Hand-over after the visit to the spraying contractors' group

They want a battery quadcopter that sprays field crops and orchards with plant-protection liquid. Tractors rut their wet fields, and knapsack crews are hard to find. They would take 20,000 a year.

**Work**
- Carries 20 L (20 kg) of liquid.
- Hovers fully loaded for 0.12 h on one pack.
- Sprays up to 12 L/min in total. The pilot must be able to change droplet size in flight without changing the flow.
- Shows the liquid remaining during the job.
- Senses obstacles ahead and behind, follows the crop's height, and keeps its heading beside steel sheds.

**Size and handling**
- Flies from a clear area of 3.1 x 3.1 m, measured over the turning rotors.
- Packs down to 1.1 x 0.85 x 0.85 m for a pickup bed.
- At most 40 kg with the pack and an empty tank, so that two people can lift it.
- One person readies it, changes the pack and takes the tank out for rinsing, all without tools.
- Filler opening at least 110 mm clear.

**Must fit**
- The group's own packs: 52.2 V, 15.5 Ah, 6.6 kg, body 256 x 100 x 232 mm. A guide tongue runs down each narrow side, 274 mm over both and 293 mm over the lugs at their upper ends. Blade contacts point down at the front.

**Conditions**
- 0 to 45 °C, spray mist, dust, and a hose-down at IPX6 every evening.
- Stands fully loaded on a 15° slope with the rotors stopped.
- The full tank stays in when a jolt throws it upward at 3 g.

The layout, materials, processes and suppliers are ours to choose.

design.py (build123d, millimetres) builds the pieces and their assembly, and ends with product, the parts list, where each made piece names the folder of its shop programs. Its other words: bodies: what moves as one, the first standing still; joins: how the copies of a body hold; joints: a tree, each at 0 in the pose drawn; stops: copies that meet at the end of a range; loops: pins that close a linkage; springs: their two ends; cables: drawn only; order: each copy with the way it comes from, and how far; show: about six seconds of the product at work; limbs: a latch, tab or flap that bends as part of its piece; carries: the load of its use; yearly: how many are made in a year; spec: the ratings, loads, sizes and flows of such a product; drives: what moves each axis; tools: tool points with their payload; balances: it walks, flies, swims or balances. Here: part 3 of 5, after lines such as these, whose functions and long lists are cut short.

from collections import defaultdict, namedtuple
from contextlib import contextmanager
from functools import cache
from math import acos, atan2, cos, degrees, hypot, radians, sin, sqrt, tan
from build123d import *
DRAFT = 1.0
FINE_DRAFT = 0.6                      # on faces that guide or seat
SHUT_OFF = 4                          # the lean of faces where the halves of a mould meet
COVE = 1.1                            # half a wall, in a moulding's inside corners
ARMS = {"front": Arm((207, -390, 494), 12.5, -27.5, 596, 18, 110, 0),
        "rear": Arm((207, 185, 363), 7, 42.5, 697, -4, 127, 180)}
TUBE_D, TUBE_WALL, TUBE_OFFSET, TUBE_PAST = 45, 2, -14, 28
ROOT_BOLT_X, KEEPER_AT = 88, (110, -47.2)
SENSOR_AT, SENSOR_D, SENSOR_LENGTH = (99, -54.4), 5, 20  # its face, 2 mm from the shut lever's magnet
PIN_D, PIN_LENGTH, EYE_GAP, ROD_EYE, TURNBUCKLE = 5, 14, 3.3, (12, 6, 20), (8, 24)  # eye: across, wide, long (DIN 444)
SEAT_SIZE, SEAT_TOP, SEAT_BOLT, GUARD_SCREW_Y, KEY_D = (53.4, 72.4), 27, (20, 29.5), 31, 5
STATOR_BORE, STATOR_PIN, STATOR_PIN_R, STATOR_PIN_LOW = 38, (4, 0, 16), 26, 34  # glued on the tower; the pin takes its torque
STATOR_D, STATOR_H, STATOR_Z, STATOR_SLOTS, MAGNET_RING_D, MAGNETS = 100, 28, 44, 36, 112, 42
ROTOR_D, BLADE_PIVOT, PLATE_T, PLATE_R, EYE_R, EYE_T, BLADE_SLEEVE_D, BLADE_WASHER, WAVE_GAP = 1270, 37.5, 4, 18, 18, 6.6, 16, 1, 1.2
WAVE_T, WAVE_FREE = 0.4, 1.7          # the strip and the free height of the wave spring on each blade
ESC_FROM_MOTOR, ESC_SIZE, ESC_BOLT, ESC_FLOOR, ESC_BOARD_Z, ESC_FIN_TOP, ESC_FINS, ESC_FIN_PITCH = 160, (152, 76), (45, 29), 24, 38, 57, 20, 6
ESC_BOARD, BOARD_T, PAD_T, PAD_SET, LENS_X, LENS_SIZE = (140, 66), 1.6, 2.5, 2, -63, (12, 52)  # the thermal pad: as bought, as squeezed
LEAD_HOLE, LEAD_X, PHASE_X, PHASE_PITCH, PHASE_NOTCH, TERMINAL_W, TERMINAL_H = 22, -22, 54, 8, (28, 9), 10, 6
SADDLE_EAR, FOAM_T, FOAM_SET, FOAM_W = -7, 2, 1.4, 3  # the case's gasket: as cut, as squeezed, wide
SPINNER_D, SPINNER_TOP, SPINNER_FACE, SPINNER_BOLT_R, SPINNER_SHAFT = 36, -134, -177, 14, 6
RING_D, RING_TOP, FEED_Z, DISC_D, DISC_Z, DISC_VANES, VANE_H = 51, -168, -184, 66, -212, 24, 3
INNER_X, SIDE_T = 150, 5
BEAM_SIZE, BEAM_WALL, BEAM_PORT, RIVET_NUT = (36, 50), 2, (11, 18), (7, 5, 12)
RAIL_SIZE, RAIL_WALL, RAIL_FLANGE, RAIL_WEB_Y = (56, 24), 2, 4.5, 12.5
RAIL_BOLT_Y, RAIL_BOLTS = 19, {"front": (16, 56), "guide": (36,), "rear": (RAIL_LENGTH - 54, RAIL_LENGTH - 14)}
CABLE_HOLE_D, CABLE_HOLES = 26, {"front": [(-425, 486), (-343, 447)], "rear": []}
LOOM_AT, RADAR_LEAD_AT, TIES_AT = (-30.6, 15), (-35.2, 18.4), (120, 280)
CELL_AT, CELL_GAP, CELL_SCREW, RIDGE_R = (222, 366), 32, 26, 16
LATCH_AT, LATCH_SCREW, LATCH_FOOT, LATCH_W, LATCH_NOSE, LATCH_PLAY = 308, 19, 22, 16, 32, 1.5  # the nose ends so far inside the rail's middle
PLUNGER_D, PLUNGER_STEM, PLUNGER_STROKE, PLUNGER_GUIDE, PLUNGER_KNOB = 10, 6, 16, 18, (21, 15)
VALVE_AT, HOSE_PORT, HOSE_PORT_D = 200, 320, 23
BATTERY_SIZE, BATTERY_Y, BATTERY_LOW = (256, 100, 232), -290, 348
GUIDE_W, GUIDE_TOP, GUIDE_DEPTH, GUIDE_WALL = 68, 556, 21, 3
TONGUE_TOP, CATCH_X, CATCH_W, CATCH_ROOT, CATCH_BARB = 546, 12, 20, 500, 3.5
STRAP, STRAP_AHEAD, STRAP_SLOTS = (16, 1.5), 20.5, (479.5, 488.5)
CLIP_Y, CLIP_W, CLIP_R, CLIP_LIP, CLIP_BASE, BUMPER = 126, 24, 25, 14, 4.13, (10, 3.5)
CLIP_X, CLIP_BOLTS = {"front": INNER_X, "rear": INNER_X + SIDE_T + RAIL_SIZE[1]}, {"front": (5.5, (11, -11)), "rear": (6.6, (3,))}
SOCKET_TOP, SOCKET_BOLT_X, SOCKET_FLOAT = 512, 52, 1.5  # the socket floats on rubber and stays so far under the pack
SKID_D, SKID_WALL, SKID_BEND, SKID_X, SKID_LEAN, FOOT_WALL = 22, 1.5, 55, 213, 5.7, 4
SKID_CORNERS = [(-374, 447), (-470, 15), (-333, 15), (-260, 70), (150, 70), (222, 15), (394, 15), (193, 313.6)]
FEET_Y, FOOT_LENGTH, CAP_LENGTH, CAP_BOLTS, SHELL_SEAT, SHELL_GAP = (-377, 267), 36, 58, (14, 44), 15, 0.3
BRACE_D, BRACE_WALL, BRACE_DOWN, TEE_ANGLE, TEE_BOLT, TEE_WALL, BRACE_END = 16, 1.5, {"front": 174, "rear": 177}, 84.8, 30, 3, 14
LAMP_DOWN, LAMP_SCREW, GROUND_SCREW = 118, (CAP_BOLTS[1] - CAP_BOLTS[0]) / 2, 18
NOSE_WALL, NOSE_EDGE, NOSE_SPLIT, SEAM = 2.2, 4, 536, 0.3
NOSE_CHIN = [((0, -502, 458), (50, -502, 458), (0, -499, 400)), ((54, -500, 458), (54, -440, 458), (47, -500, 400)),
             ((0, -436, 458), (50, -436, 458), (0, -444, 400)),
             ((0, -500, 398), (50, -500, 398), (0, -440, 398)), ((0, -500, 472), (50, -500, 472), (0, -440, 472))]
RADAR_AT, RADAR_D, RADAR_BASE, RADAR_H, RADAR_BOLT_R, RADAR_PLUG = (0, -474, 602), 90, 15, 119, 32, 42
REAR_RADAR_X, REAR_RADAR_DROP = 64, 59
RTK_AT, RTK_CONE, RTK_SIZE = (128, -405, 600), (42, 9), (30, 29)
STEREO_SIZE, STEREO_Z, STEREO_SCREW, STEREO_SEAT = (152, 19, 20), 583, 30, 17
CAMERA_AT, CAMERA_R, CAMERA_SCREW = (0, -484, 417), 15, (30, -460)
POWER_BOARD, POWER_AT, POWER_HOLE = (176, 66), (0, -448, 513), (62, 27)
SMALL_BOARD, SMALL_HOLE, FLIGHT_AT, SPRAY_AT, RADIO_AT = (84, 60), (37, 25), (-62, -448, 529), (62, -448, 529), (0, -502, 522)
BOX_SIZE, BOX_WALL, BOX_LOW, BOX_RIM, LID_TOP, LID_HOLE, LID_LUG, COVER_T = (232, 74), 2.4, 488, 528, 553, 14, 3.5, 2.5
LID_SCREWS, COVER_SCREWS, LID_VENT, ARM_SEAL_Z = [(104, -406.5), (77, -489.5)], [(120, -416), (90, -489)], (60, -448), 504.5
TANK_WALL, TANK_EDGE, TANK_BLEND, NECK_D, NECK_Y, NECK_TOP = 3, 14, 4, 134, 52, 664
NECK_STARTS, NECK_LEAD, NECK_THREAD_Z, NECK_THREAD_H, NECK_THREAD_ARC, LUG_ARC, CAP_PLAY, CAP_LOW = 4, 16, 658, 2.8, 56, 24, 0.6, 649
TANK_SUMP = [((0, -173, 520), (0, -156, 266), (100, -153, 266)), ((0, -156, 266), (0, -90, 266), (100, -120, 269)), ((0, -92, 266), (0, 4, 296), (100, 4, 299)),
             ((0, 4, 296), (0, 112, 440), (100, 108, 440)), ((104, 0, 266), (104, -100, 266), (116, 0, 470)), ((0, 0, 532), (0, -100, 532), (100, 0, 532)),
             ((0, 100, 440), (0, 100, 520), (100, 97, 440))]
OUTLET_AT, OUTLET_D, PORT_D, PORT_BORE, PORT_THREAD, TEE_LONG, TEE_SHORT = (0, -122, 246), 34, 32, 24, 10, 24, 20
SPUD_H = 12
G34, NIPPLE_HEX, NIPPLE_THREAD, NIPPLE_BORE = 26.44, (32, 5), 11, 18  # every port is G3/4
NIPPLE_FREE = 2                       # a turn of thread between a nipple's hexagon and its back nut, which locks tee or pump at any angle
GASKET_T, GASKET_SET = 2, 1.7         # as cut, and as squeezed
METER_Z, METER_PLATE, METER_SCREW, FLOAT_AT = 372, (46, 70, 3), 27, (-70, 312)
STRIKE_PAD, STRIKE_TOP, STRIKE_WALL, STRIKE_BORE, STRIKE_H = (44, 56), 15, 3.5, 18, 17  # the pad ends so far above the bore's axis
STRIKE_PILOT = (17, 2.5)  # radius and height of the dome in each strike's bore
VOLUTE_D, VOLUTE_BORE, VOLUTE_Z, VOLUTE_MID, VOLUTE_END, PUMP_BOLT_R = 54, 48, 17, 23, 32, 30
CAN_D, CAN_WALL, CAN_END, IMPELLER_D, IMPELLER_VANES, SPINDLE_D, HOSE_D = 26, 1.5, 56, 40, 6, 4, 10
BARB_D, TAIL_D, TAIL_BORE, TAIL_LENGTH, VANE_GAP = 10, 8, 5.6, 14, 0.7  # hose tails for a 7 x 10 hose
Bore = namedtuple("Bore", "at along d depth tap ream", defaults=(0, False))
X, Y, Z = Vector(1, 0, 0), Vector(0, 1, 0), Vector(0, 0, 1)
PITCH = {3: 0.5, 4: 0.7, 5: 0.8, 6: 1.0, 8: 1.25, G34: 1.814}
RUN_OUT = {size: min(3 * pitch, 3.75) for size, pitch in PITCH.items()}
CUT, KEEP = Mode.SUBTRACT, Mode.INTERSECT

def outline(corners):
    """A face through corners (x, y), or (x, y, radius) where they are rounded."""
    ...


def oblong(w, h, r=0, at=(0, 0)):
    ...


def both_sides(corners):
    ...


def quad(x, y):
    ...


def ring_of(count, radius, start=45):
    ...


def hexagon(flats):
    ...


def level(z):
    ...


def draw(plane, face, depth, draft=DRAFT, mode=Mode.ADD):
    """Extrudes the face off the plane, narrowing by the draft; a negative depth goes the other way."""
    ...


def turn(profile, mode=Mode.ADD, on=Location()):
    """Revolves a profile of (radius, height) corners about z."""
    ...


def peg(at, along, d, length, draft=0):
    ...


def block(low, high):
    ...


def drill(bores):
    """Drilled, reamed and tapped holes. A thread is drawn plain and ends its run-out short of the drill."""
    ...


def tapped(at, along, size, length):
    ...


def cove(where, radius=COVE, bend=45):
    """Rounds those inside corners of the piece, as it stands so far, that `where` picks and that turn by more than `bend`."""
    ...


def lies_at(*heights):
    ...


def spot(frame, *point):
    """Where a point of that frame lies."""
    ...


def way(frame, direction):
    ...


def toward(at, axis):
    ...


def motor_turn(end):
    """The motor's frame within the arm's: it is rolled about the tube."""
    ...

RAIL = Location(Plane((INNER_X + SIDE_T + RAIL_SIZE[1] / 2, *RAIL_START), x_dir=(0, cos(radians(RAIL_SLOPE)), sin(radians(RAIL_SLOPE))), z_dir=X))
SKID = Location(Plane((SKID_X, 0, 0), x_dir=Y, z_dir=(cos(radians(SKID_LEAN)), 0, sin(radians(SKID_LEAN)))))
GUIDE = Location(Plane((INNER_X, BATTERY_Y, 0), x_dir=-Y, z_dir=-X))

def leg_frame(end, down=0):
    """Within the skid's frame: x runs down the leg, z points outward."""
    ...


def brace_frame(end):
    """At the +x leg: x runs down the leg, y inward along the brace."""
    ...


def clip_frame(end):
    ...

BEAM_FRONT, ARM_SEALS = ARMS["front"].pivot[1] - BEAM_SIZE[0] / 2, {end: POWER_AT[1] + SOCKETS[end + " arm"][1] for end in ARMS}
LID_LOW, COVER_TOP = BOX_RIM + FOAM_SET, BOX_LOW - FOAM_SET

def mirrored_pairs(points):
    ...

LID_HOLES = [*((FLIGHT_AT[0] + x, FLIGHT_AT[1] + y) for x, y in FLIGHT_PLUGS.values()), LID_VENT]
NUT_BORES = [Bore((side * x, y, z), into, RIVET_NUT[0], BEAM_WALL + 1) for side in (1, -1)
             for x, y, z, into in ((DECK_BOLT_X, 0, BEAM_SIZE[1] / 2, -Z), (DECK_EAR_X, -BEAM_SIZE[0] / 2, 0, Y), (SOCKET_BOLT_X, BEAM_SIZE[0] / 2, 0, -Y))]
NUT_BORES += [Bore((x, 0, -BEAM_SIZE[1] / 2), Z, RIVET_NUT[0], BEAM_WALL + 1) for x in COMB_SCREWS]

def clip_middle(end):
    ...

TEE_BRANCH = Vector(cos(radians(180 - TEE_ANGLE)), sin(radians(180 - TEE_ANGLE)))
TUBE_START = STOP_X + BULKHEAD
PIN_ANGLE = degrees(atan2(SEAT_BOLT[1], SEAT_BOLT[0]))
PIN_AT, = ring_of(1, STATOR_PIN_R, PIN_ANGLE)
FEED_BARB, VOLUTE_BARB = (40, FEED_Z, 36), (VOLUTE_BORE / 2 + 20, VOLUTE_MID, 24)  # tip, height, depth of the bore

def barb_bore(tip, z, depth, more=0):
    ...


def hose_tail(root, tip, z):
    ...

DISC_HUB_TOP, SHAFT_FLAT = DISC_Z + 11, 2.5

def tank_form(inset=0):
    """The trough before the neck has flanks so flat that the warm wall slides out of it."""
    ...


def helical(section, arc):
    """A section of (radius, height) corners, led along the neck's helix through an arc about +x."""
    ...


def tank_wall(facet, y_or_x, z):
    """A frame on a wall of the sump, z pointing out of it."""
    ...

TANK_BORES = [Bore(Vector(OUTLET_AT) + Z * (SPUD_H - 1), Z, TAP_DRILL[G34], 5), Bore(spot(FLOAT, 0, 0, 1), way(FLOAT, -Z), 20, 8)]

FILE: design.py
def strike_frame():
    """On the +x flank of the sump, z pointing out of it; the plunger lies low in the bore."""
    axis = spot(RAIL, LATCH_AT, (RAIL_SIZE[0] + LATCH_W + STRIKE_BORE - PLUNGER_D) / 2 - LATCH_PLAY, 0)
    wall = tank_wall(4, axis.Y, axis.Z)
    return Location(Plane(wall.position, x_dir=way(RAIL, Y).cross(way(wall, Z)), z_dir=way(wall, Z)))


def strike_pilot(inset):
    """A low dome of the blown wall, which centres a strike for welding."""
    r, high = STRIKE_PILOT
    return strike_frame() * Pos(0, 0, high - r) * Rot(0, 90, 0) * Solid.make_sphere(r - inset)


def make_tank():
    with BuildPart() as tank:
        add(tank_form())
        add(tank_form(TANK_WALL), mode=CUT)
        drill(TANK_BORES)
    return tank.part


SPUD_BORES = [tapped((0, 0, 0), Z, G34, PORT_THREAD)]


def make_outlet_spud(blank=False):
    """Spin-welded under the sump: the blown wall is too thin for the thread that carries the pumps."""
    r, bore = OUTLET_D / 2, PORT_BORE / 2
    with BuildPart() as spud:
        turn([(bore, 0), (r - 0.6, 0), (r - 0.4, SPUD_H - 2.5), (r - 0.05, SPUD_H - 2), (r, SPUD_H), (bore + 0.2, SPUD_H)])
        drill([] if blank else SPUD_BORES)
    return spud.part


CAP_ROOF, CAP_BORE = NECK_TOP + FOAM_SET, NECK_D + 2 * (NECK_THREAD_H + CAP_PLAY)


def lug_top(radius):
    return NECK_THREAD_Z - 1.1 - (NECK_D / 2 + NECK_THREAD_H - radius) * tan(radians(30))


def cap_windows():
    """The mould reaches through the roof to the top of each lug; it leans wherever it meets the core."""
    r, tip, top = CAP_BORE / 2, NECK_D / 2 + CAP_PLAY, CAP_ROOF + 4
    low = lug_top(tip) - 1
    face = Plane.XZ * outline([(tip, low), (r + 0.05, low), (r + 0.25, top), (tip - (top - low) * tan(radians(SHUT_OFF)), top)])
    window = Solid.revolve(Rot(0, 0, -LUG_ARC) * face, 2 * LUG_ARC, Axis.Z)
    for side in (1, -1):
        window = window.split(Plane(Rot(0, 0, side * LUG_ARC / 2) * Pos(0, 0, low) * Rot(-side * (90 + SHUT_OFF), 0, 0)), Keep.BOTTOM)
    return [Rot(0, 0, k * 360 / NECK_STARTS) * window for k in range(NECK_STARTS)]


def make_tank_cap():
    """A lug under each start of the neck's thread."""
    r, tip, lip, top = CAP_BORE / 2, NECK_D / 2 + CAP_PLAY, CAP_SEAL[1] / 2 - 0.2, CAP_ROOF + 3
    with BuildPart() as cap:
        turn([(r + 0.1, CAP_LOW), (r + 3.3, CAP_LOW), (r + 2.9, top, 2), (6.2, top), (6.2, CAP_ROOF),
              (lip - 1.8, CAP_ROOF, COVE), (lip - 1.6, CAP_ROOF - 3), (lip, CAP_ROOF - 3), (lip, CAP_ROOF, 0.2), (r - 0.1, CAP_ROOF, 1.5)])
        add(cap_windows(), mode=CUT)
        lug = helical([(tip + 0.1, lug_top(tip) - 2), (r + 1, lug_top(tip) - 2.4), (r + 1, lug_top(r + 1)), (tip + 0.05, lug_top(tip))], LUG_ARC - 0.4)
        add([Rot(0, 0, k * 360 / NECK_STARTS) * lug for k in range(NECK_STARTS)])
        for x, y in ring_of(48, 1, 0):
            draw(Plane((0, 0, CAP_LOW), x_dir=(x, y, 0), z_dir=Z), oblong(4, 3, 0, (r + 3.8, 0)), top - CAP_LOW - 4)
        for x, y in ring_of(4, 1):
            wing = draw(Plane((0, 0, top), x_dir=(x, y, 0), z_dir=Z), oblong(46, 4, 1.5, (42, 0)), 12, 2, Mode.PRIVATE)
            add(wing.split(Plane((x * 19, y * 19, top + 3), z_dir=(-x, -y, 2.2)), Keep.BOTTOM))
        cove(lambda edge: edge.geom_type == GeomType.LINE and edge.length > 40 and lies_at(top)(edge))
    return cap.part


def make_flat_seal(outside, bore, thickness):
    with BuildPart() as seal:
        with BuildSketch():
            Circle(outside / 2)
            Circle(bore / 2, mode=CUT)
        extrude(amount=thickness)
    return seal.part


CAP_SEAL, PORT_SEAL = (NECK_D - 0.6, NECK_D - 14), (PORT_D + 1, 26.6)


def make_cap_seal():
    """Soft enough for a hand to squeeze round the wide neck."""
    return make_flat_seal(*CAP_SEAL, FOAM_T)


def make_port_seal():
    return make_flat_seal(*PORT_SEAL, GASKET_T)


def meter_crown():
    """The tank's front wall behind the meter."""
    (w, h, _), (_, middle, side) = METER_PLATE, TANK_SUMP[0]
    drop = w * (side[1] - middle[1]) / side[0]
    return Solid.extrude(Plane.XZ.offset(h) * outline([(0, 0), (w, -drop), (w, -5), (-w, -5), (-w, -drop)]), Y * 2 * h)


def make_meter_plate():
    """Welded to the tank's front wall."""
    w, h, t = METER_PLATE
    with BuildPart() as plate:
        draw(level(-1), oblong(w, h, 5), t + 1)
        add(meter_crown(), mode=CUT)
        for j in (1, -1):
            add(peg((0, j * METER_SCREW, t), Z, 8, 8, DRAFT))
            add(peg((0, j * METER_SCREW, t + 8), -Z, 2.9, 9.6, FINE_DRAFT), mode=CUT)
    return plate.part


def make_tank_strike():
    """Hot-plate welded to the sump's flank, where the blown wall is hardly stretched; its pad spreads the latch's pull."""
    (w, h), r, lean = STRIKE_PAD, STRIKE_BORE / 2, STRIKE_H * tan(radians(DRAFT))
    with BuildPart() as strike:
        draw(Plane.XY, oblong(w, h, 10, (0, STRIKE_TOP - h / 2)), STRIKE_WALL)
        add(peg((0, 0, 0), Z, STRIKE_BORE + 2 * STRIKE_WALL, STRIKE_H, DRAFT))
        cove(lies_at(STRIKE_WALL), STRIKE_WALL / 2)
        turn([(0, 0), (r, 0), (r + lean, STRIKE_H - 1), (r + lean + 1, STRIKE_H), (0, STRIKE_H)], CUT)
    return strike.part


TEE_PORTS, TEE_BALL = ((Z, TEE_LONG), (X, TEE_SHORT), (-X, TEE_SHORT), (-Z, TEE_LONG)), PORT_D + 1
TEE_BORES = [tapped(out * length, -out, G34, PORT_THREAD) for out, length in TEE_PORTS]


def tee_bore(out, length, more=0):
    return peg(out * length, -out, PORT_BORE + (0.3 if out.X else 0) + more, length, FINE_DRAFT)


def make_outlet_tee(blank=False):
    """Up to the tank, to a pump on each side, down to the drain plug with the strainer."""
    with BuildPart() as tee:
        Sphere(TEE_BALL / 2)
        for out, length in TEE_PORTS:
            add(peg(out * length, -out, PORT_D - 0.8, length, -FINE_DRAFT) if out.Z else peg((0, 0, 0), out, PORT_D, length))
        add([tee_bore(*port) for port in TEE_PORTS], mode=CUT)
        drill([] if blank else TEE_BORES)
    return tee.part


# ---------------------------------------------------------------- pump: z runs outward from the tee

VOLUTE_BORES = [tapped((0, 0, 0), Z, G34, PORT_THREAD)]


def make_volute(blank=False):
    r, room = VOLUTE_D / 2, VOLUTE_BORE / 2
    with BuildPart() as volute:
        turn([(PORT_BORE / 2 + 0.2, 0), (PORT_D / 2 - 0.2, 0), (PORT_D / 2, VOLUTE_Z - 3), (r - 0.2, VOLUTE_Z - 3, 3),
              (r, VOLUTE_MID), (r - 0.15, VOLUTE_END), (room + 0.04, VOLUTE_END), (room, VOLUTE_END - 2.6),
              (room - 1.3, VOLUTE_END - 2.6), (room - 1.5, VOLUTE_Z, 1),
              (9.1, VOLUTE_Z), (9, VOLUTE_Z - 3), (PORT_BORE / 2, VOLUTE_Z - 3)])
        for x, y in ring_of(4, PUMP_BOLT_R):
            add([peg((x, y, VOLUTE_MID), Z, 8, VOLUTE_END - VOLUTE_MID, DRAFT), peg((x, y, VOLUTE_MID), -Z, 8, 2, DRAFT)])
            add(peg((x, y, VOLUTE_END), -Z, 2.95, 11, FINE_DRAFT), mode=CUT)
        hose_tail(room + 0.5, *VOLUTE_BARB[:2])
        add(barb_bore(*VOLUTE_BARB), mode=CUT)
        drill([] if blank else VOLUTE_BORES)
    return volute.part


CAN_FLANGE, CAN_RING = VOLUTE_END + 3, (44, 2)


def make_pump_can():
    """Parts the liquid from the motor's magnets; an O-ring on its spigot is the pump's only seal."""
    r, room = CAN_D / 2, VOLUTE_BORE / 2
    with BuildPart() as can:
        with BuildSketch(level(VOLUTE_END)):
            Circle(VOLUTE_D / 2)
            with Locations(*ring_of(4, PUMP_BOLT_R)):
                Circle(4.5)
        extrude(amount=CAN_FLANGE - VOLUTE_END)
        turn([(room - 4, VOLUTE_END), (room - 1.6, VOLUTE_END), (room - 1.6, VOLUTE_END - 3), (room - 4, VOLUTE_END - 3)])
        add(peg((0, 0, CAN_FLANGE), Z, CAN_D + 0.4, CAN_END - CAN_FLANGE, FINE_DRAFT))
        add(peg((0, 0, VOLUTE_END), Z, CAN_D - 2 * CAN_WALL + 0.4, CAN_END - 2 - VOLUTE_END, FINE_DRAFT), mode=CUT)
        add(peg((0, 0, CAN_END - 2), -Z, 8.4, 7, DRAFT))
        cove(lies_at(CAN_FLANGE, CAN_END - 2), 1)
        add(peg((0, 0, CAN_END - 9), Z, SPINDLE_D - 0.04, 7), mode=CUT)
        add([peg((x, y, VOLUTE_END), Z, 4, 3) for x, y in ring_of(4, PUMP_BOLT_R)], mode=CUT)
    return can.part


IMPELLER_BACK, IMPELLER_END = 25, CAN_END - 10
# The impeller runs on a carbon bush, whose flange takes its pull toward the inlet on a ceramic washer
PUMP_BUSH_D, PUMP_BUSH_BORE, PUMP_BUSH_LENGTH, PUMP_BUSH_FLANGE, THRUST_D, THRUST_T = 7, SPINDLE_D + 0.1, 24, 2.5, 12, 1
IMPELLER_BORES = [Bore((0, 0, IMPELLER_END + 1), -Z, PUMP_BUSH_D, IMPELLER_END - IMPELLER_BACK + 4, 0, True)]


def make_impeller(blank=False):
    with BuildPart() as impeller:
        turn([(PUMP_BUSH_D / 2 - 0.5, IMPELLER_BACK), (IMPELLER_D / 2, IMPELLER_BACK), (IMPELLER_D / 2, IMPELLER_BACK + 2), (6.2, IMPELLER_BACK + 2),
              (6.1, VOLUTE_END + 1), (5, VOLUTE_END + 1), (4.85, IMPELLER_END), (PUMP_BUSH_D / 2 - 0.2, IMPELLER_END)])
        for x, y in ring_of(IMPELLER_VANES, 1, 0):
            draw(Plane((0, 0, IMPELLER_BACK), x_dir=(x, y, 0), z_dir=Z), oblong(11.5, 1.8, 0, (13.7, 0)), VOLUTE_Z + VANE_GAP - IMPELLER_BACK)
        drill([] if blank else IMPELLER_BORES)
    return impeller.part


SPINDLE_Z = IMPELLER_BACK - PUMP_BUSH_FLANGE - 0.1 - THRUST_T
SPINDLE_HEAD, SPINDLE_LENGTH = (7.5, 1.5), CAN_END - 2 - SPINDLE_Z
SPINDLE_PROFILE = [(0, -SPINDLE_HEAD[1]), (SPINDLE_HEAD[0] / 2, -SPINDLE_HEAD[1]), (SPINDLE_HEAD[0] / 2, 0), (SPINDLE_D / 2, 0),
                   (SPINDLE_D / 2, SPINDLE_LENGTH - 0.4), (SPINDLE_D / 2 - 0.4, SPINDLE_LENGTH), (0, SPINDLE_LENGTH)]


def make_pump_spindle():
    """Its head backs the thrust washer; its knurled tip is pressed into the can."""
    with BuildPart() as spindle:
        turn(SPINDLE_PROFILE)
    return spindle.part


# ---------------------------------------------------------------- standard parts

# head diameter and height
HEADS = {"ISO4762": {3: (5.5, 3), 4: (7, 4), 5: (8.5, 5), 6: (10, 6)}, "ISO7380": {3: (5.7, 1.65), 4: (7.6, 2.2), 5: (9.5, 2.75), 6: (10.5, 3.3), 8: (14, 4.4)},
         "TAPPING": {2.9: (5.5, 2.4), 3.5: (6.6, 2.9), 4.2: (8, 3.5)}}
NUTS = {4: (7, 3.2, 5), 5: (8, 4.7, 6.2), 6: (10, 5.2, 7), 8: (13, 6.8, 9.2)}  # across flats, metal height, whole height
THIN_NUTS = {5: (8, 2.7, 2.7), 12: (18, 6, 6)}


@cache
def make_screw(standard, d, length):
    with BuildPart() as screw:
        if standard == "ISO4017":
            draw(Plane.XY, hexagon(13), 5.3, 0)
            add(peg((0, 0, 0), -Z, d, length))
        else:
            r, h = HEADS[standard][d][0] / 2, HEADS[standard][d][1]
            head = {"ISO4762": [(r, h - 0.3), (r - 0.3, h)], "ISO7380": [(r, 0.15 * h), (0.88 * r, 0.45 * h), (0.42 * r, h)],
                    "TAPPING": [(r, 0.55 * h), (0.65 * r, h)]}[standard]
            tip = [(0.1 * d, -length), (d / 2, 0.8 * d - length)] if standard == "TAPPING" else [(d / 2 - 0.35, -length), (d / 2, 0.35 - length)]
            turn([(0, -length), *tip, (d / 2, 0), (r, 0), *head, (0, h)])
            draw(level(h), hexagon(d * (0.8 if standard == "ISO4762" else 0.58)), -0.55 * h, 0, CUT)
    return screw.part


@cache
def make_nut(d, thin=False):
    flats, metal, whole = (THIN_NUTS if thin else NUTS)[d]
    with BuildPart() as nut:
        draw(Plane.XY, hexagon(flats), metal, 0)
        add(peg((0, 0, 0), Z, 0.9 * flats, whole))
        add(peg((0, 0, 0), Z, d, whole), mode=CUT)
    return nut.part


@cache
def make_ring(outside, bore, height, flange=None):
    """Washers, bearing rings, bushes and pins; a flange (diameter, height) lies below z = 0."""
    with BuildPart() as ring:
        add(peg((0, 0, 0), Z, outside, height))
        if flange:
            add(peg((0, 0, 0), -Z, *flange))
        if bore:
            add(peg((0, 0, -9), Z, bore, height + 9), mode=CUT)
    return ring.part


def make_o_ring():
    with BuildPart() as ring:
        Torus(sum(CAN_RING) / 2, CAN_RING[1] / 2)
    return ring.part


# ---------------------------------------------------------------- bought units

def threads(bores):
    return [{"male": False, "d": b.tap, "pitch": PITCH[b.tap], "from": tuple(b.at), "to": tuple(Vector(b.at) + Vector(b.along) * (b.depth - RUN_OUT[b.tap]))}
            for b in bores]


def thread(male, d, pitch, start, stop):
    return {"male": male, "d": d, "pitch": pitch, "from": tuple(start), "to": tuple(stop)}


def make_arm_tube(end, side):
    """Roll-wrapped carbon tube, sold cut and drilled."""
    arm, key = ARMS[end], way(motor_turn(end), Z)
    key, middle = Vector(0, key.Y, side * key.Z), lambda x: Vector(x, TUBE_OFFSET, 0)
    with BuildPart() as tube:
        add(peg(middle(TUBE_START), X, TUBE_D, arm.length + TUBE_PAST - TUBE_START))
        add([peg(middle(0), X, TUBE_D - 2 * TUBE_WALL, 800), peg(middle(ROOT_BOLT_X) - Z * 30, Z, 5.5, 60), peg(middle(KEEPER_AT[0]), -Y, RIVET_NUT[0], 30),
             peg(middle(SENSOR_AT[0]), -Y, SENSOR_D + 0.5, 30), peg(middle(arm.length - ESC_FROM_MOTOR + LEAD_X), Y, LEAD_HOLE, 30), peg(middle(arm.length) - key * 30, key, KEY_D, 60)], mode=CUT)
    return tube.part


def make_stator():
    with BuildPart() as stator:
        with BuildSketch(level(STATOR_Z)):
            Circle(33)
            Circle(STATOR_BORE / 2, mode=CUT)
            with Locations(PIN_AT):
                Circle(STATOR_PIN[0] / 2 + 0.05, mode=CUT)
            with PolarLocations(STATOR_PIN_R, 8, PIN_ANGLE + 22.5):
                Circle(4.5, mode=CUT)
            with PolarLocations(STATOR_D / 2 - 10, STATOR_SLOTS):
                Rectangle(19.9, 3.6)
        extrude(amount=STATOR_H)
        with BuildSketch(level(STATOR_Z - 4)):
            with PolarLocations(STATOR_D / 2 - 9, STATOR_SLOTS):
                Rectangle(14, 5.4)
        extrude(amount=STATOR_H + 8)
    return stator.part


def make_magnet_ring():
    with BuildPart() as ring:
        with BuildSketch(level(STATOR_Z - 1)):
            Circle(MAGNET_RING_D / 2 - 0.02)
            Circle(MAGNET_RING_D / 2 - 2.6, mode=CUT)
            with PolarLocations(STATOR_D / 2 + 2.2, MAGNETS):
                Rectangle(3.2, 6.2)
        extrude(amount=STATOR_H + 2)
    return ring.part


def make_eye_bolt():
    across, wide, long = ROD_EYE
    with BuildPart() as eye:
        add([peg((0, 0, -wide / 2), Z, across, wide), peg((0, 0, 0), X, 5, long)])
        add(peg((0, 0, -wide / 2), Z, PIN_D + 0.04, wide), mode=CUT)
    return eye.part


def make_turnbuckle():
    with BuildPart() as nut:
        draw(Plane.XY, hexagon(TURNBUCKLE[0]), TURNBUCKLE[1], 0)
        add(peg((0, 0, 0), Z, 5, TURNBUCKLE[1]), mode=CUT)
    return nut.part


def make_latch_pin():
    r, half = PIN_D / 2, PIN_LENGTH / 2
    with BuildPart() as pin:
        turn([(0, -half), (r - 0.4, -half), (r, 0.5 - half), (r, half - 3.4), (r + 0.04, half - 3.2), (r + 0.04, half), (0, half)])
    return pin.part


SHOULDER = (6, 70, 9.5)


def make_shoulder_screw():
    d, long, thread = SHOULDER
    with BuildPart() as screw:
        turn([(0, -long - thread), (2.5, -long - thread), (2.5, -long), (d / 2, -long), (d / 2, 0), (5, 0), (5, 4.5), (0, 4.5)])
        draw(level(4.5), hexagon(3), -2.4, 0, CUT)
    return screw.part


def make_wave_spring():
    """Three waves, drawn at their free height, into the faces that they press."""
    rise = (WAVE_FREE - WAVE_T) / 2
    at = lambda k: Rot(0, 0, 15 * k) * Pos(0, 0, WAVE_GAP / 2 + rise * cos(radians(45 * k))) * (Plane.XZ * oblong(5.5, WAVE_T, 0, (11.25, 0))).outer_wire()
    with BuildPart() as spring:
        add([Solid.make_loft([at(k) for k in range(start, start + 13)], ruled=True) for start in (0, 12)])
    return spring.part


def make_cable_tie():
    """Round a rail and the loom under its outer edge."""
    corners = [(RAIL_SIZE[0] / 2, -RAIL_SIZE[1] / 2), (RAIL_SIZE[0] / 2, RAIL_SIZE[1] / 2),
               (-29, 19.2), (-37, 21), (-37.4, 16), (-RAIL_SIZE[0] / 2, -RAIL_SIZE[1] / 2)]
    with BuildPart() as tie:
        extrude(Plane.YZ * Face(outline(corners).outer_wire().offset_2d(1.2)), amount=2.4, both=True)
        add(block((-3.5, 14, -RAIL_SIZE[1] / 2 - 5), (3.5, 21, -RAIL_SIZE[1] / 2)))
        extrude(Plane.YZ * outline(corners), amount=4, both=True, mode=CUT)
    return tie.part


def make_bumper():
    r, h = BUMPER[0] / 2, BUMPER[1]
    with BuildPart() as bumper:
        turn([(0, -5.2), (1.6, -5.2), (2.7, -3.2), (2.1, -3.2), (2.1, 0), (r, 0), (r, h, 2.5), (0, h)])
    return bumper.part


def make_grommet(hole, wall):
    r = hole / 2
    with BuildPart() as grommet:
        turn([(r - 1.2, -1, 0.5), (r + 2, -1), (r + 2, 0), (r, 0), (r, wall), (r + 0.7, wall), (r, wall + 1), (r - 1.2, wall + 1, 0.5)])
    return grommet.part


def make_isolator(outside, hole, bore, wall, flange):
    """One half of a grommet that a screw holds by its sleeve; the sleeve is not drawn apart."""
    r, waist, top = outside / 2, hole / 2 + 0.1, flange + wall / 2
    with BuildPart() as isolator:
        turn([(bore / 2, 0), (r, 0), (r, flange), (waist, flange), (waist, top), (bore / 2, top)])
    return isolator.part


def make_thermal_pad():
    with BuildPart() as pad:
        draw(Plane.XY, oblong(76, 58, 2), PAD_T, 0)
    return pad.part


RADAR_BORES = [tapped((x, y, 0), Z, 4, 9) for x, y in ring_of(3, RADAR_BOLT_R, 90)]


def make_radar():
    r = RADAR_D / 2
    with BuildPart() as radar:
        turn([(0, -27), (RADAR_PLUG / 2, -27, 3), (RADAR_PLUG / 2, 0), (r, 0), (r, RADAR_BASE),
              (r - 2.2, RADAR_BASE), (r - 2.2, RADAR_BASE + 6), (12, RADAR_BASE + 6), (12, 30), (0, 30)])
        add(block((-34, -9, 28), (34, 9, RADAR_H - 10)))  # the turning antenna array
        drill(RADAR_BORES)
    return radar.part


def make_rtk_antenna():
    r, h = RTK_SIZE[0] / 2, RTK_SIZE[1]
    with BuildPart() as antenna:
        turn([(0, -12), (6, -12), (6, 0), (r + 0.8, 0), (r, h, 2.5), (0, h)])
    return antenna.part


def make_stereo_bar():
    w, h, deep = STEREO_SIZE
    with BuildPart() as bar:
        draw(Plane.XY, oblong(w, h, 5), deep, 2)
        extrude(Plane.XZ * outline(both_sides([(52, deep), (49, deep - 2)])), amount=h, both=True, mode=CUT)  # sunk between its two eyes
        draw(level(deep - 2), oblong(4, 4, 0, (44, 0)), -0.8, 0, CUT)
        for side in (1, -1):
            add([peg((side * 65, 0, deep), -Z, 14, 2.5, 25), peg((side * STEREO_SCREW, 0, 0), Z, 3.3, deep),
                 peg((side * STEREO_SCREW, 0, STEREO_SEAT), Z, 7, deep)], mode=CUT)
            add(peg((side * 65, 0, deep - 3), Z, 7, 2))
    return bar.part


CAMERA_FLOOR = NOSE_CHIN[3][0][2] + NOSE_WALL - CAMERA_AT[2]
CAMERA_BORES = [tapped((side * CAMERA_SCREW[0], CAMERA_SCREW[1] - CAMERA_AT[1], CAMERA_FLOOR), Z, 3, 7) for side in (1, -1)]


def make_camera_mount():
    with BuildPart() as mount:
        add(block((-36, 20, CAMERA_FLOOR), (36, 34, 12)))
        for side in (1, -1):
            add([block((side * 24 - 5, 0, -9), (side * 24 + 5, 22, 9)), peg((side * 19, 0, 0), X * side, 18, 10)])
        add(peg((-25, 0, 0), X, 6.1, 50), mode=CUT)
        drill(CAMERA_BORES)
    return mount.part


def make_camera_head():
    with BuildPart() as head:
        add([peg((-18.8, 0, 0), X, 2 * CAMERA_R, 37.6), peg((-24.8, 0, 0), X, 6, 49.6), peg((0, 0, 0), -Y, 16, CAMERA_R + 2)])
        add(peg((0, -CAMERA_R - 2, 0), Y, 12, 1.5, 30), mode=CUT)
    return head.part


def make_radio():
    with BuildPart() as radio:
        draw(Plane.XY, oblong(50, 30, 3), 16, 0)
        draw(Plane.XY, oblong(68, 10, 3, (0, 6)), 3, 0)
        add([peg((side * 20, -9, 16), Z, 7, 22) for side in (1, -1)])  # the link's two aerials
        add([peg((side * 30, 6, 0), Z, 3.3, 3) for side in (1, -1)], mode=CUT)
    return radio.part


def make_floodlight():
    """On the leg's frame: x down the leg, the lenses toward -y."""
    with BuildPart() as lamp:
        extrude(outline(both_sides([(22, -6), (22, -SHELL_SEAT), (7, -SHELL_SEAT), (7, -27), (20, -36)])), amount=11, both=True)
        draw(Plane.XZ.offset(42), oblong(58, 40, 5, (4, 0)), 15, 0)
        for z in range(-18, 19, 6):
            add(block((-21, -42, z - 1), (29, -31, z + 1)))
        add([peg((x, -57, z), -Y, 8, 1.5, 35) for x in range(-16, 25, 10) for z in (7, -7)])
        add(block((-24, -58, -2.5), (-20.5, -56.2, 2.5)), mode=CUT)  # light sensor
        add([peg((-40, 0, 0), X, SKID_D, 80), *(peg((i * LAMP_SCREW, 0, 0), -Y, 5.5, SHELL_SEAT) for i in (1, -1))], mode=CUT)
    return lamp.part


GROUND_BORES = [tapped((side * GROUND_SCREW, 0, 1 - BRACE_D / 2), -Z, 4, 11) for side in (1, -1)]


def make_ground_sensor():
    with BuildPart() as sensor:
        draw(level(-4), oblong(52, 20, 2), -12, 0)
        draw(level(-14), oblong(62, 46, 6), -40, 3)
        add(peg((-40, 0, 0), X, BRACE_D, 80), mode=CUT)
        drill(GROUND_BORES)
    return sensor.part


PLUG_Y = -351 - BATTERY_Y

def make_battery():
    w, deep, h = BATTERY_SIZE
    plug = SOCKET_TOP - BATTERY_LOW
    with BuildPart() as battery:
        draw(Plane.XY, oblong(w, deep, 10), h, 0)
        chamfer(battery.faces().sort_by(Axis.Z)[-1].edges(), 6)
        draw(Plane.XY, oblong(2 * (INNER_X - 13), GUIDE_W - 2 * GUIDE_WALL - 1.4, 3), TONGUE_TOP - BATTERY_LOW, 0)
        draw(level(TONGUE_TOP - BATTERY_LOW), oblong(2 * (INNER_X - GUIDE_WALL - 0.5), GUIDE_W - 2 * GUIDE_WALL - 4, 2), -6, 0)  # the lug that the catch holds
        add([block((-40, PLUG_Y - 5, plug), (40, 0, plug + 44)), *(block((x, PLUG_Y - 3, plug - 16), (x + 26, PLUG_Y + 3, plug)) for x in (-30, 4))])
        extrude(Plane.XZ * outline([(-70, h), (-58, h + 20, 8), (58, h + 20, 8), (70, h), (58, h), (52, h + 12, 4), (-52, h + 12, 4), (-58, h)]),
                amount=11, both=True)
        for x in range(-100, 101, 25):  # cooling slots
            add([block((x - 6, j * deep / 2 - 2, 18), (x + 6, j * deep / 2 + 2, 100)) for j in (1, -1)], mode=CUT)
    return battery.part


def make_pack_strap():
    """Drawn closed over the pack, beside its handle; each end is looped round the bar between a guide's slots and welded to itself."""
    (w, t), (low, high), top = STRAP, STRAP_SLOTS, BATTERY_LOW + BATTERY_SIZE[2]
    inside, catch = INNER_X - GUIDE_WALL, GUIDE_TOP + 12
    with BuildPart() as strap:
        extrude(Plane.XZ * outline(both_sides([(INNER_X + t, low - t / 2), (INNER_X + t, catch + 1), (122.3, top + t)])), amount=w / 2, both=True)
        extrude(Plane.XZ * outline(both_sides([(INNER_X, low - 2 * t), (INNER_X, catch), (122, top)])), amount=w, both=True, mode=CUT)
        for z in (low, high):
            add([block((x, -w / 2, z - t / 2), (x + GUIDE_WALL + 2 * t, w / 2, z + t / 2)) for x in (inside - t, -INNER_X - t)])
        add([block((x, -w / 2, low - t / 2), (x + t, w / 2, high + t / 2)) for x in (inside - t, -inside)])
        draw(level(top), oblong(36, 22, 3, (95, 0)), 8, 0)  # the buckle
    return strap.part


def make_battery_socket():
    """About the middle of the beam's rear face. A funnel leads the pack's blades into its slot."""
    top, slot = SOCKET_TOP - SOCKET_FLOAT - ARMS["front"].pivot[2], BATTERY_Y + PLUG_Y - ARMS["front"].pivot[1] - BEAM_SIZE[0] / 2
    with BuildPart() as socket:
        add([block((-42, SOCKET_FLOAT, -20), (42, 29, top)), block((-SOCKET_BOLT_X - 9, SOCKET_FLOAT, -10), (SOCKET_BOLT_X + 9, SOCKET_FLOAT + 4, 10))])
        add([block((-30.1, slot - 3.1, top - 17), (30.1, slot + 3.1, top)), *(peg((side * SOCKET_BOLT_X, 0, 0), Y, 10, 9) for side in (1, -1))], mode=CUT)
        draw(level(top), oblong(65, 11, 0, (0, slot)), -4.2, 30, CUT)
    return socket.part


def footed(width, length, screw):
    """The foot of a unit that two screws hold."""
    draw(Plane.XY, oblong(length, width, 3), 4, 0)
    add([peg((i * screw, 0, 0), Z, 4.6, 4) for i in (1, -1)], mode=CUT)


def make_load_cell():
    """Its saddle is shut at the outer end, toward -y, which keeps the tank from sliding sideways."""
    seat = RIDGE_R + 4 - 4.3 * (RAIL.position.X - 10) / (RAIL.position.X + 4)
    with BuildPart() as cell:
        footed(22, 2 * CELL_SCREW + 12, CELL_SCREW)
        draw(Plane.XY, oblong(33, 22, 2), 13, 0)
        draw(level(13), oblong(39, 27, 2, (0, -3.5)), CELL_GAP - 16, 0)
        add([peg((0, -13.5, CELL_GAP), Y, 2 * seat + 0.3, 40), *(peg((x, -20, 8), Y, 7, 40) for x in (-6, 6))], mode=CUT)
    return cell.part


PLUNGER = toward((0, LATCH_NOSE, LATCH_W / 2), -Y)  # from the latch's nose outward
LATCH_LENGTH = LATCH_NOSE + LATCH_FOOT / 2


def make_tank_latch():
    """Its nose points to the tank, toward +y."""
    with BuildPart() as latch:
        footed(LATCH_FOOT, 2 * LATCH_SCREW + 10, LATCH_SCREW)
        draw(Plane(PLUNGER), oblong(LATCH_W, LATCH_W, 2), LATCH_LENGTH, 0)
        for d, depth in ((PLUNGER_D + 0.1, PLUNGER_GUIDE + PLUNGER_STROKE), (PLUNGER_D - 1.5, LATCH_LENGTH - 2), (PLUNGER_STEM + 0.2, LATCH_LENGTH)):
            add(peg(PLUNGER.position, -Y, d, depth), mode=CUT)
    return latch.part


def make_tank_plunger():
    r, stem, knob, end = PLUNGER_D / 2, PLUNGER_STEM / 2, PLUNGER_KNOB[0] / 2, LATCH_LENGTH + PLUNGER_KNOB[1]
    with BuildPart() as plunger:
        turn([(0, -PLUNGER_STROKE), (r - 1, -PLUNGER_STROKE), (r, 1 - PLUNGER_STROKE), (r, PLUNGER_GUIDE), (stem, PLUNGER_GUIDE), (stem, LATCH_LENGTH),
              (r + 1, LATCH_LENGTH), (r + 1, end - 6, 3), (knob, end - 5, 1), (knob, end, 2), (0, end)], on=PLUNGER)
    return plunger.part


VALVE_PORT = 16


def make_valve():
    with BuildPart() as valve:
        footed(22, 2 * CELL_SCREW + 12, CELL_SCREW)
        draw(Plane.XY, oblong(30, 22, 3), 26, 0)
        add([peg((0, 0, 26), Z, 22, 22), peg((-17, 0, VALVE_PORT), X, 14, 34)])
        add(peg((-17, 0, VALVE_PORT), X, 7, 34), mode=CUT)
    return valve.part


# Across and length of the sealed plugs that free the tank; how deep each goes into its socket, and how thick it is there
PUMP_PLUG, TANK_PLUG, PLUG_SPIGOT = (15, 22), (20, 34), (4, 10)
METER_PORT, METER_SOCKET = (13, 36, 11), (23, 0, 12)


def make_plug(d, length):
    (deep, spigot), r = PLUG_SPIGOT, d / 2
    with BuildPart() as plug:
        turn([(0, -deep), (spigot / 2, -deep), (spigot / 2, 0), (r, 0), (r, 0.6 * length, 1), (4, length, 1), (0, length)])
    return plug.part


def plug_socket(at, out):
    add(peg(at, -out, PLUG_SPIGOT[1] - 0.04, PLUG_SPIGOT[0] + 0.5), mode=CUT)


def make_flow_meter():
    x, y, z = METER_PORT
    with BuildPart() as meter:
        draw(Plane.XY, oblong(12, 2 * METER_SCREW + 10, 3), 4, 0)
        draw(Plane.XY, oblong(46, 44, 3), 24, 0)
        add([peg((side * x, -y, z), Y, 14, 2 * y) for side in (1, -1)])
        add([*(peg((side * x, -y, z), Y, 7, 2 * y) for side in (1, -1)), *(peg((0, j * METER_SCREW, 0), Z, 4, 4) for j in (1, -1))], mode=CUT)
        plug_socket(METER_SOCKET, X)
    return meter.part


NIPPLE_WAIST = 2 * NIPPLE_HEX[1] + NIPPLE_FREE


def make_nipple(ends=2):
    """Its hexagon stands on z = 0; with one end it is a plug."""
    flats, high = NIPPLE_HEX
    length = NIPPLE_THREAD + (ends - 1) * (NIPPLE_WAIST + NIPPLE_THREAD)
    with BuildPart() as nipple:
        draw(Plane.XY, hexagon(flats), high if ends == 2 else 8, 0)
        add(peg((0, 0, -NIPPLE_THREAD), Z, G34, length))
        add(peg((0, 0, -NIPPLE_THREAD), Z, NIPPLE_BORE, length), mode=CUT)
    return nipple.part


def make_back_nut():
    with BuildPart() as nut:
        draw(Plane.XY, hexagon(NIPPLE_HEX[0]), NIPPLE_HEX[1], 0)
        add(peg((0, 0, 0), Z, G34, NIPPLE_HEX[1]), mode=CUT)
    return nut.part


def make_strainer():
    """A thimble on the drain plug, whose mouth enters the tank's nipple; it comes out with its dirt."""
    r = NIPPLE_BORE / 2
    with BuildPart() as strainer:
        turn([(0, -6), (r - 0.3, -6), (r + 0.045, -5), (r + 0.045, 0), (r - 0.1, 0), (r - 0.1, 33), (r - 0.6, 34), (r - 1.4, 34), (r - 1.4, -4), (0, -4)])
        for x, y in ring_of(6, 1, 0):
            draw(Plane((0, 0, 4), x_dir=(x, y, 0), z_dir=Z), oblong(5, 6, 0, (r - 1, 0)), 22, 0, CUT)
    return strainer.part


def make_float_switch():
    with BuildPart() as switch:
        turn([(0, 12), (7, 12), (7, 5), (12, 5), (12, 2), (6, 2), (6, -8), (9.5, -8), (9.5, -10), (4, -10), (4, -24), (8.5, -24), (8.5, -56, 4), (0, -56)])
    return switch.part


def make_float_bung():
    """As the switch's nut has squeezed it: it swells in the hole and bulges behind the wall."""
    with BuildPart() as bung:
        turn([(6, 2), (14, 2), (14, 0), (10.8, 0), (10.8, -TANK_WALL), (11.6, -TANK_WALL - 1.2), (9.5, -8), (6, -8)])
    return bung.part


SPINNER_BORES = [tapped((0, j * SPINNER_BOLT_R, SPINNER_FACE), Z, 3, 7) for j in (1, -1)]
SPINDLE_BORES = [tapped((0, 0, DISC_Z + 3), Z, 3, 7)]


def make_disc_motor():
    r = SPINNER_D / 2
    with BuildPart() as motor:
        turn([(0, SPINNER_TOP), (r, SPINNER_TOP, 2), (r, -167.9), (r - 1, -167.9), (r - 1, -170.1),
              (r, -170.1), (r, SPINNER_FACE), (3.05, SPINNER_FACE), (3.05, -145), (0, -145)])
        drill(SPINNER_BORES)
    return motor.part


def make_disc_shaft():
    with BuildPart() as shaft:
        add(peg((0, 0, DISC_Z + 3), Z, SPINNER_SHAFT, -145.1 - DISC_Z - 3))
        add(block((SHAFT_FLAT, -5, DISC_Z), (5, 5, DISC_HUB_TOP + 1)), mode=CUT)
        drill(SPINDLE_BORES)
    return shaft.part


PUMP_END = 90


def make_pump_motor():
    with BuildPart() as motor:
        with BuildSketch(level(CAN_FLANGE)):
            Circle(VOLUTE_D / 2)
            with Locations(*ring_of(4, PUMP_BOLT_R)):
                Circle(4.5)
        extrude(amount=4)
        turn([(0, CAN_FLANGE), (24, CAN_FLANGE), (24, PUMP_END, 4), (0, PUMP_END)])
        add([peg((0, 0, CAN_FLANGE), Z, 38, 26), peg((0, 0, CAN_FLANGE), Z, 6.1, 46),
             *(peg((x, y, CAN_FLANGE), Z, 4, 4) for x, y in ring_of(4, PUMP_BOLT_R))], mode=CUT)
        plug_socket((0, 0, PUMP_END), Z)
    return motor.part


def make_pump_bush():
    """Its flange lies below z = 0."""
    r, bore, end = (PUMP_BUSH_D - 0.06) / 2, PUMP_BUSH_BORE / 2, PUMP_BUSH_LENGTH - PUMP_BUSH_FLANGE
    with BuildPart() as bush:
        turn([(bore, -PUMP_BUSH_FLANGE), (THRUST_D / 2, -PUMP_BUSH_FLANGE), (THRUST_D / 2, 0), (r, 0), (r, end - 0.5), (r - 0.3, end), (bore, end)])
    return bush.part


def make_magnet_cup():
    with BuildPart() as cup:
        turn([(CAN_D / 2 + 0.6, CAN_FLANGE + 1), (18, CAN_FLANGE + 1), (18, CAN_END + 4), (3, CAN_END + 4),
              (3, CAN_FLANGE + 45.9), (0, CAN_FLANGE + 45.9), (0, CAN_END + 0.6), (CAN_D / 2 + 0.6, CAN_END + 0.6)])
    return cup.part


# ---------------------------------------------------------------- layout, in the order of assembly

PLACES, BODIES, STEPS = defaultdict(list), defaultdict(list, frame=[]), [[]]
JOINS, JOINTS, LOOPS, STOPS, DRIVES, SPRINGS, CABLES = [], [], [], [], [], [], []
SIDES = {"left": 1, "right": -1}
SCREWS = {"Cap screw": "ISO4762", "Button screw": "ISO7380", "Tapping screw": "TAPPING", "Hex bolt": "ISO4017"}
ROTOR_ANGLE = {("left", "front"): 140, ("right", "front"): 25, ("left", "rear"): 160, ("right", "rear"): 105}
STOWED_SPLAY = {"front": 5, "rear": 0}


def sided(frame, side, flip):
    """The frame on the other side, for a piece that is symmetric across its axis `flip`."""
    if side > 0:
        return frame
    twin = lambda v: Vector(-v.X, v.Y, v.Z)
    return Location(Plane(twin(frame.position), x_dir=twin(way(frame, X)) * (-1 if flip == "x" else 1), z_dir=twin(way(frame, Z)) * (-1 if flip == "z" else 1)))


def place(piece, frame, body="frame"):
    PLACES[piece].append(frame)
    BODIES[body].append(name := f"{piece}-{len(PLACES[piece])}")
    return name


def step(names, origin=None, travel=30, then=None):
    """The pieces come from `origin`; from the place outward, `then` is a second straight move."""
    move = {} if origin is None else {"from": tuple(origin), "travel": travel} if then is None else {"path": [tuple(origin * travel), tuple(then)]}
    STEPS[-1].append({"put": names, **move})


def fit(piece, frame, origin=None, travel=30, body="frame", join=None, then=None):
    """Places a piece, which comes along `origin` of its own frame and may be joined to another."""
    step([name := place(piece, frame, body)], None if origin is None else way(frame, origin), travel, then)
    if join:
        JOINS.append([name, *join])
    return name


def fasten(piece, frame, points, out, body="frame", then=None):
    """Screws or nuts that bear at the points of a frame and stand out along `out`."""
    travel = float(piece.rpartition("x")[2]) + (4 if then is None else 12) if "x" in piece.split()[-1] else 16
    step(names := [place(piece, frame * toward(p, out), body) for p in points], way(frame, out), travel, then)
    return names


def bolt(piece, frame, points, out, grip, body="frame", then=None, nut_then=None):
    """Bolts with a lock nut beyond the grip."""
    names = fasten(piece, frame, points, out, body, then)
    fasten("Lock nut " + piece.split()[-1].partition("x")[0], frame, [Vector(p) - out * grip for p in points], -out, body, nut_then)
    return names


@contextmanager
def aside(name, origin, travel, then=None):
    """What is built aside and then put in as one."""
    STEPS.append([])
    yield
    STEPS[-2].append({"group": name, "steps": STEPS.pop()})
    step(["@" + name], origin, travel, then)


def hinge(name, on, moves, frame, **more):
    JOINTS.append({"name": name, "type": "hinge", "on": on, "moves": moves, "at": tuple(frame.position), "axis": tuple(way(frame, Z)), **more})


HOME = Location()
BEAMS = {end: Pos(0, *arm.pivot[1:]) for end, arm in ARMS.items()}


def rail_holes(end, out, depth=0):
    """Points on the bolts' axes, so deep under the rail's outer face."""
    return [Vector(x, j * RAIL_BOLT_Y) + out * (RAIL_SIZE[1] / 2 - depth) for x in RAIL_BOLTS[end] for j in (1, -1)]


def lay_rail_joint(rail, end, out):
    """Dowelled, and clamped metal on metal."""
    grip = RAIL_SIZE[1] + SIDE_T
    step([place("Dowel sleeve", rail * toward(p, out)) for p in rail_holes(end, out, grip - 0.05)], way(rail, out), grip + 4)
    fasten("Washer M6", rail, rail_holes(end, out), out)
    fasten("Button screw M6x40", rail, rail_holes(end, out, -1.6), out)
    fasten("Washer M6", rail, rail_holes(end, out, grip), -out)
    fasten("Lock nut M6", rail, rail_holes(end, out, grip + 1.6), -out)


def lay_frame():
    ports = lambda side: [(side * (INNER_X + SIDE_T), y, z) for y, z in quad(*BEAM_PORT)]
    beam = fit("Cross beam", BEAMS["front"])
    for bore in NUT_BORES:
        fit("Rivet nut", BEAMS["front"] * toward(bore.at, bore.along), -Z, 16, join=(beam, "crimp"))
    for hand, side in SIDES.items():
        at = lambda end: sided(Pos(ARMS[end].pivot), side, "x")
        rail, guide, clips = sided(RAIL, side, "z"), sided(GUIDE, side, "x"), {end: sided(clip_frame(end), side, "z") for end in ARMS}
        out = Z * side
        fit(f"Front seat {hand}", at("front"), X * side)
        fasten("Cap screw M6x20", BEAMS["front"], ports(side), X * side)
        for y, z in CABLE_HOLES["front"]:
            fit("Harness grommet", toward((side * INNER_X, y, z), X * side), -Z, 8)
        carrier = fit("Rail", rail, out)
        for into in (Z, -Z):
            fit("Grommet", rail * toward(Vector(HOSE_PORT, 0) - into * RAIL_SIZE[1] / 2, into), -Z, 8)
        lay_rail_joint(rail, "front", out)
        fit(f"Guide {hand}", guide, Z)
        fasten("Button screw M5x40", rail, rail_holes("guide", out), out)
        fasten("Washer M5", rail, rail_holes("guide", out, RAIL_SIZE[1] + SIDE_T + GUIDE_WALL), -out)
        fasten("Lock nut M5", rail, rail_holes("guide", out, RAIL_SIZE[1] + SIDE_T + GUIDE_WALL + 1), -out)
        fit(f"Rear seat {hand}", at("rear"), Y, 110)
        lay_rail_joint(rail, "rear", out)
        for end, clip in clips.items():
            cradle = fit(f"{end.title()} clip", clip, X)
            for j in (1, -1):
                fit("Bumper", clip * toward((clip_middle(end) + CLIP_LIP / 2, j * (CLIP_R - 0.1), 0), -Y * j),
                    Z, 10, join=(cradle, "press"), then=way(clip, X) * 30)
        bolt("Button screw M5x16", clips["front"], [(-GUIDE_WALL, y, 0) for y in CLIP_BOLTS["front"][1]], -X, GUIDE_WALL + CLIP_BASE, then=Z * 150)
        y, = CLIP_BOLTS["rear"][1]
        step([place("Lock nut M6", clips["rear"] * toward((CLIP_BASE, y, 0), X))], way(clips["rear"], Z) * side, 40)
        fasten("Button screw M6x40", clips["rear"], [(-RAIL_SIZE[1], y, 0)], -X)
        for piece, x, j in (*(("Load cell", x, 1) for x in CELL_AT), ("Shut-off valve", VALVE_AT, -1)):
            foot = rail * Pos(x, j * RAIL_SIZE[0] / 2, 0) * Rot(-90 * j, 0, 0)
            fit(piece, foot * Rot(0, 0, 90 - 90 * side), Z)
            fasten("Tapping screw 4.2x13", foot, [(i * CELL_SCREW, 0, 4) for i in (1, -1)], Z)
        for x in TIES_AT:
            STEPS[-1].append({"put": [tie := place("Cable tie", rail * Pos(x, 0, 0) * Rot(0, 90 - 90 * side, 0))], "in_place": "tied"})
            JOINS.append([tie, carrier, "tie"])
    fit("Cross beam", BEAMS["rear"], Y, 90)
    for side in SIDES.values():
        fasten("Cap screw M6x20", BEAMS["rear"], ports(side), X * side)
    with aside("socket", Y, 30):
        body = fit("Battery socket", socket := BEAMS["front"] * Pos(0, BEAM_SIZE[0] / 2, 0))
        for at in twice((SOCKET_BOLT_X, 0, 0)):
            for start, along in ((0, Y), (4 + 2 * SOCKET_FLOAT, -Y)):
                fit("Socket isolator", socket * toward(at + Y * start, along), -Z, 10, join=(body, "press"))
    fasten("Button screw M5x16", socket, twice((SOCKET_BOLT_X, 4 + 2 * SOCKET_FLOAT, 0)), Y)


def brace_place(end):
    tee = brace_frame(end)
    middle = spot(tee, *(TEE_BRANCH * (TEE_BOLT - 2)))
    return Location(Plane((0, middle.Y, middle.Z), x_dir=X, z_dir=way(tee, Z)))


REAR_RADAR = Location(Plane(brace_place("rear").position + Vector(REAR_RADAR_X, 0, -REAR_RADAR_DROP), x_dir=Y, z_dir=X))


def lay_radar(frame):
    radar = fit("Radar", frame)
    fit("Radome", frame * Pos(0, 0, RADAR_BASE), Z, RADAR_H, join=(radar, "glue"))


def lay_landing_gear():
    for side in SIDES.values():
        skid, out = sided(SKID, side, "z"), Z * side
        fit("Skid", skid, out, 13, then=way(skid, -Y) * 460)
        for end in ARMS:
            leg = skid * leg_frame(end) * Rot(90 - 90 * side, 0, 0)
            fit("Leg cap", leg * Pos(CAP_LENGTH / 2, 0, 0), X, CAP_LENGTH + 4, then=way(leg, Z) * 60)
            bolt("Button screw M5x40", leg, [(x, 0, SHELL_SEAT + 0.5) for x in CAP_BOLTS], Z, 2 * SHELL_SEAT + 0.5, nut_then=way(leg, -Z) * 60)
        for y in FEET_Y:
            foot = skid * Pos(y, SKID_CORNERS[1][1], 0) * Rot(90 - 90 * side, 0, 0)
            fit("Foot", foot, Z)
            fit("Foot", foot * Rot(180, 0, 0), Z)
            bolt("Button screw M5x40", foot, [(0, 0, SHELL_SEAT + 0.5)], Z, 2 * SHELL_SEAT + 1)
    for end in ARMS:
        brace, tees = brace_place(end), {side: sided(brace_frame(end), side, "z") for side in (1, -1)}
        for side, tee in tees.items():
            fit("Brace tee " + ("A" if side < 0 else "B"), tee, -Z * side)
        with aside(f"{end} brace", way(brace, Z), 30):
            fit(f"{end.title()} brace", brace)
            if end == "front":
                fit("Ground sensor", brace, -Z)
                fasten("Button screw M4x25", brace, [(side * GROUND_SCREW, 0, BRACE_D / 2) for side in (1, -1)], Z)
            else:
                with aside("rear radar", X, 150):
                    lay_radar(REAR_RADAR * Rot(180, 0, 0))
                    fit("Radar bracket", REAR_RADAR, Z, 40)
                    fasten("Button screw M4x10", REAR_RADAR, [(x, y, 3.5) for x, y in ring_of(3, RADAR_BOLT_R, -90)], Z)
                bolt("Button screw M4x30", brace, [(REAR_RADAR_X + 9, 0, 12.05)], Z, 24.1)
        for side, tee in tees.items():
            fit("Brace tee " + ("B" if side < 0 else "A"), tee, Z * side)
            bolt("Button screw M4x35", tee, [Z * side * SHELL_SEAT], Z * side, 2 * SHELL_SEAT)
            bolt("Button screw M4x30", tee, [TEE_BRANCH * TEE_BOLT + Z * side * 12], Z * side, 24)
    for side in SIDES.values():
        fit("Floodlight", lamp := sided(SKID, side, "z") * leg_frame("front", LAMP_DOWN), -Y)
        fit("Leg cap", lamp * Rot(-90, 0, 0), Z)
        step([place("Lock nut M5", lamp * toward(at, -Y)) for at in twice((LAMP_SCREW, -SHELL_SEAT, 0))], way(lamp, Z) * side, 60)
        fasten("Button screw M5x40", lamp, twice((LAMP_SCREW, SHELL_SEAT + 0.5, 0)), Y)


def twice(at, lift=Vector()):
    return [Vector(side * at[0], *at[1:]) + lift for side in (1, -1)]


POWER, FLIGHT, SPRAY = Pos(POWER_AT) * Rot(0, 180, 0), Pos(FLIGHT_AT), Pos(SPRAY_AT)
COMB = BEAMS["front"] * Pos(0, 0, -BEAM_SIZE[1] / 2)


def arm_seal(end):
    """A lead seal's frame in the +x wall of the box; the signal lead lies lowest."""
    return Location(Plane((BOX_SIZE[0] / 2 - 0.15 + ESC_FLOOR, ARM_SEALS[end], ARM_SEAL_Z), x_dir=Y, z_dir=-X))


def lay_box(deck):
    for side in SIDES.values():
        for end in ARMS:
            fit("Lead seal", sided(arm_seal(end), side, "x"), -Z, 8, join=(deck, "press"))
    with aside("box cover", -Z, 30):
        cover = fit("Box cover", HOME)
        fit("Box gasket", Pos(*POWER_AT[:2], COVER_TOP), Z, 10, join=(cover, "glue"))
    fasten("Tapping screw 3.5x13", Pos(0, 0, COVER_TOP - COVER_T), mirrored_pairs(COVER_SCREWS), -Z)
    fit("Lead mat", Pos(0, 0, COVER_TOP - COVER_T), -Z, 10, join=(cover, "press"))
    with aside("box lid", Z, 30):
        lid = fit("Box lid", HOME)
        fit("Box gasket", Pos(*POWER_AT[:2], LID_LOW - FOAM_T), -Z, 10, join=(lid, "glue"))
        for at in LID_HOLES:
            fit("Membrane vent" if at == LID_VENT else "Lid grommet", toward((*at, LID_TOP), -Z), -Z, 10, join=(lid, "press"))
    fasten("Tapping screw 3.5x13", Pos(0, 0, LID_LOW + LID_LUG), mirrored_pairs(LID_SCREWS), Z)
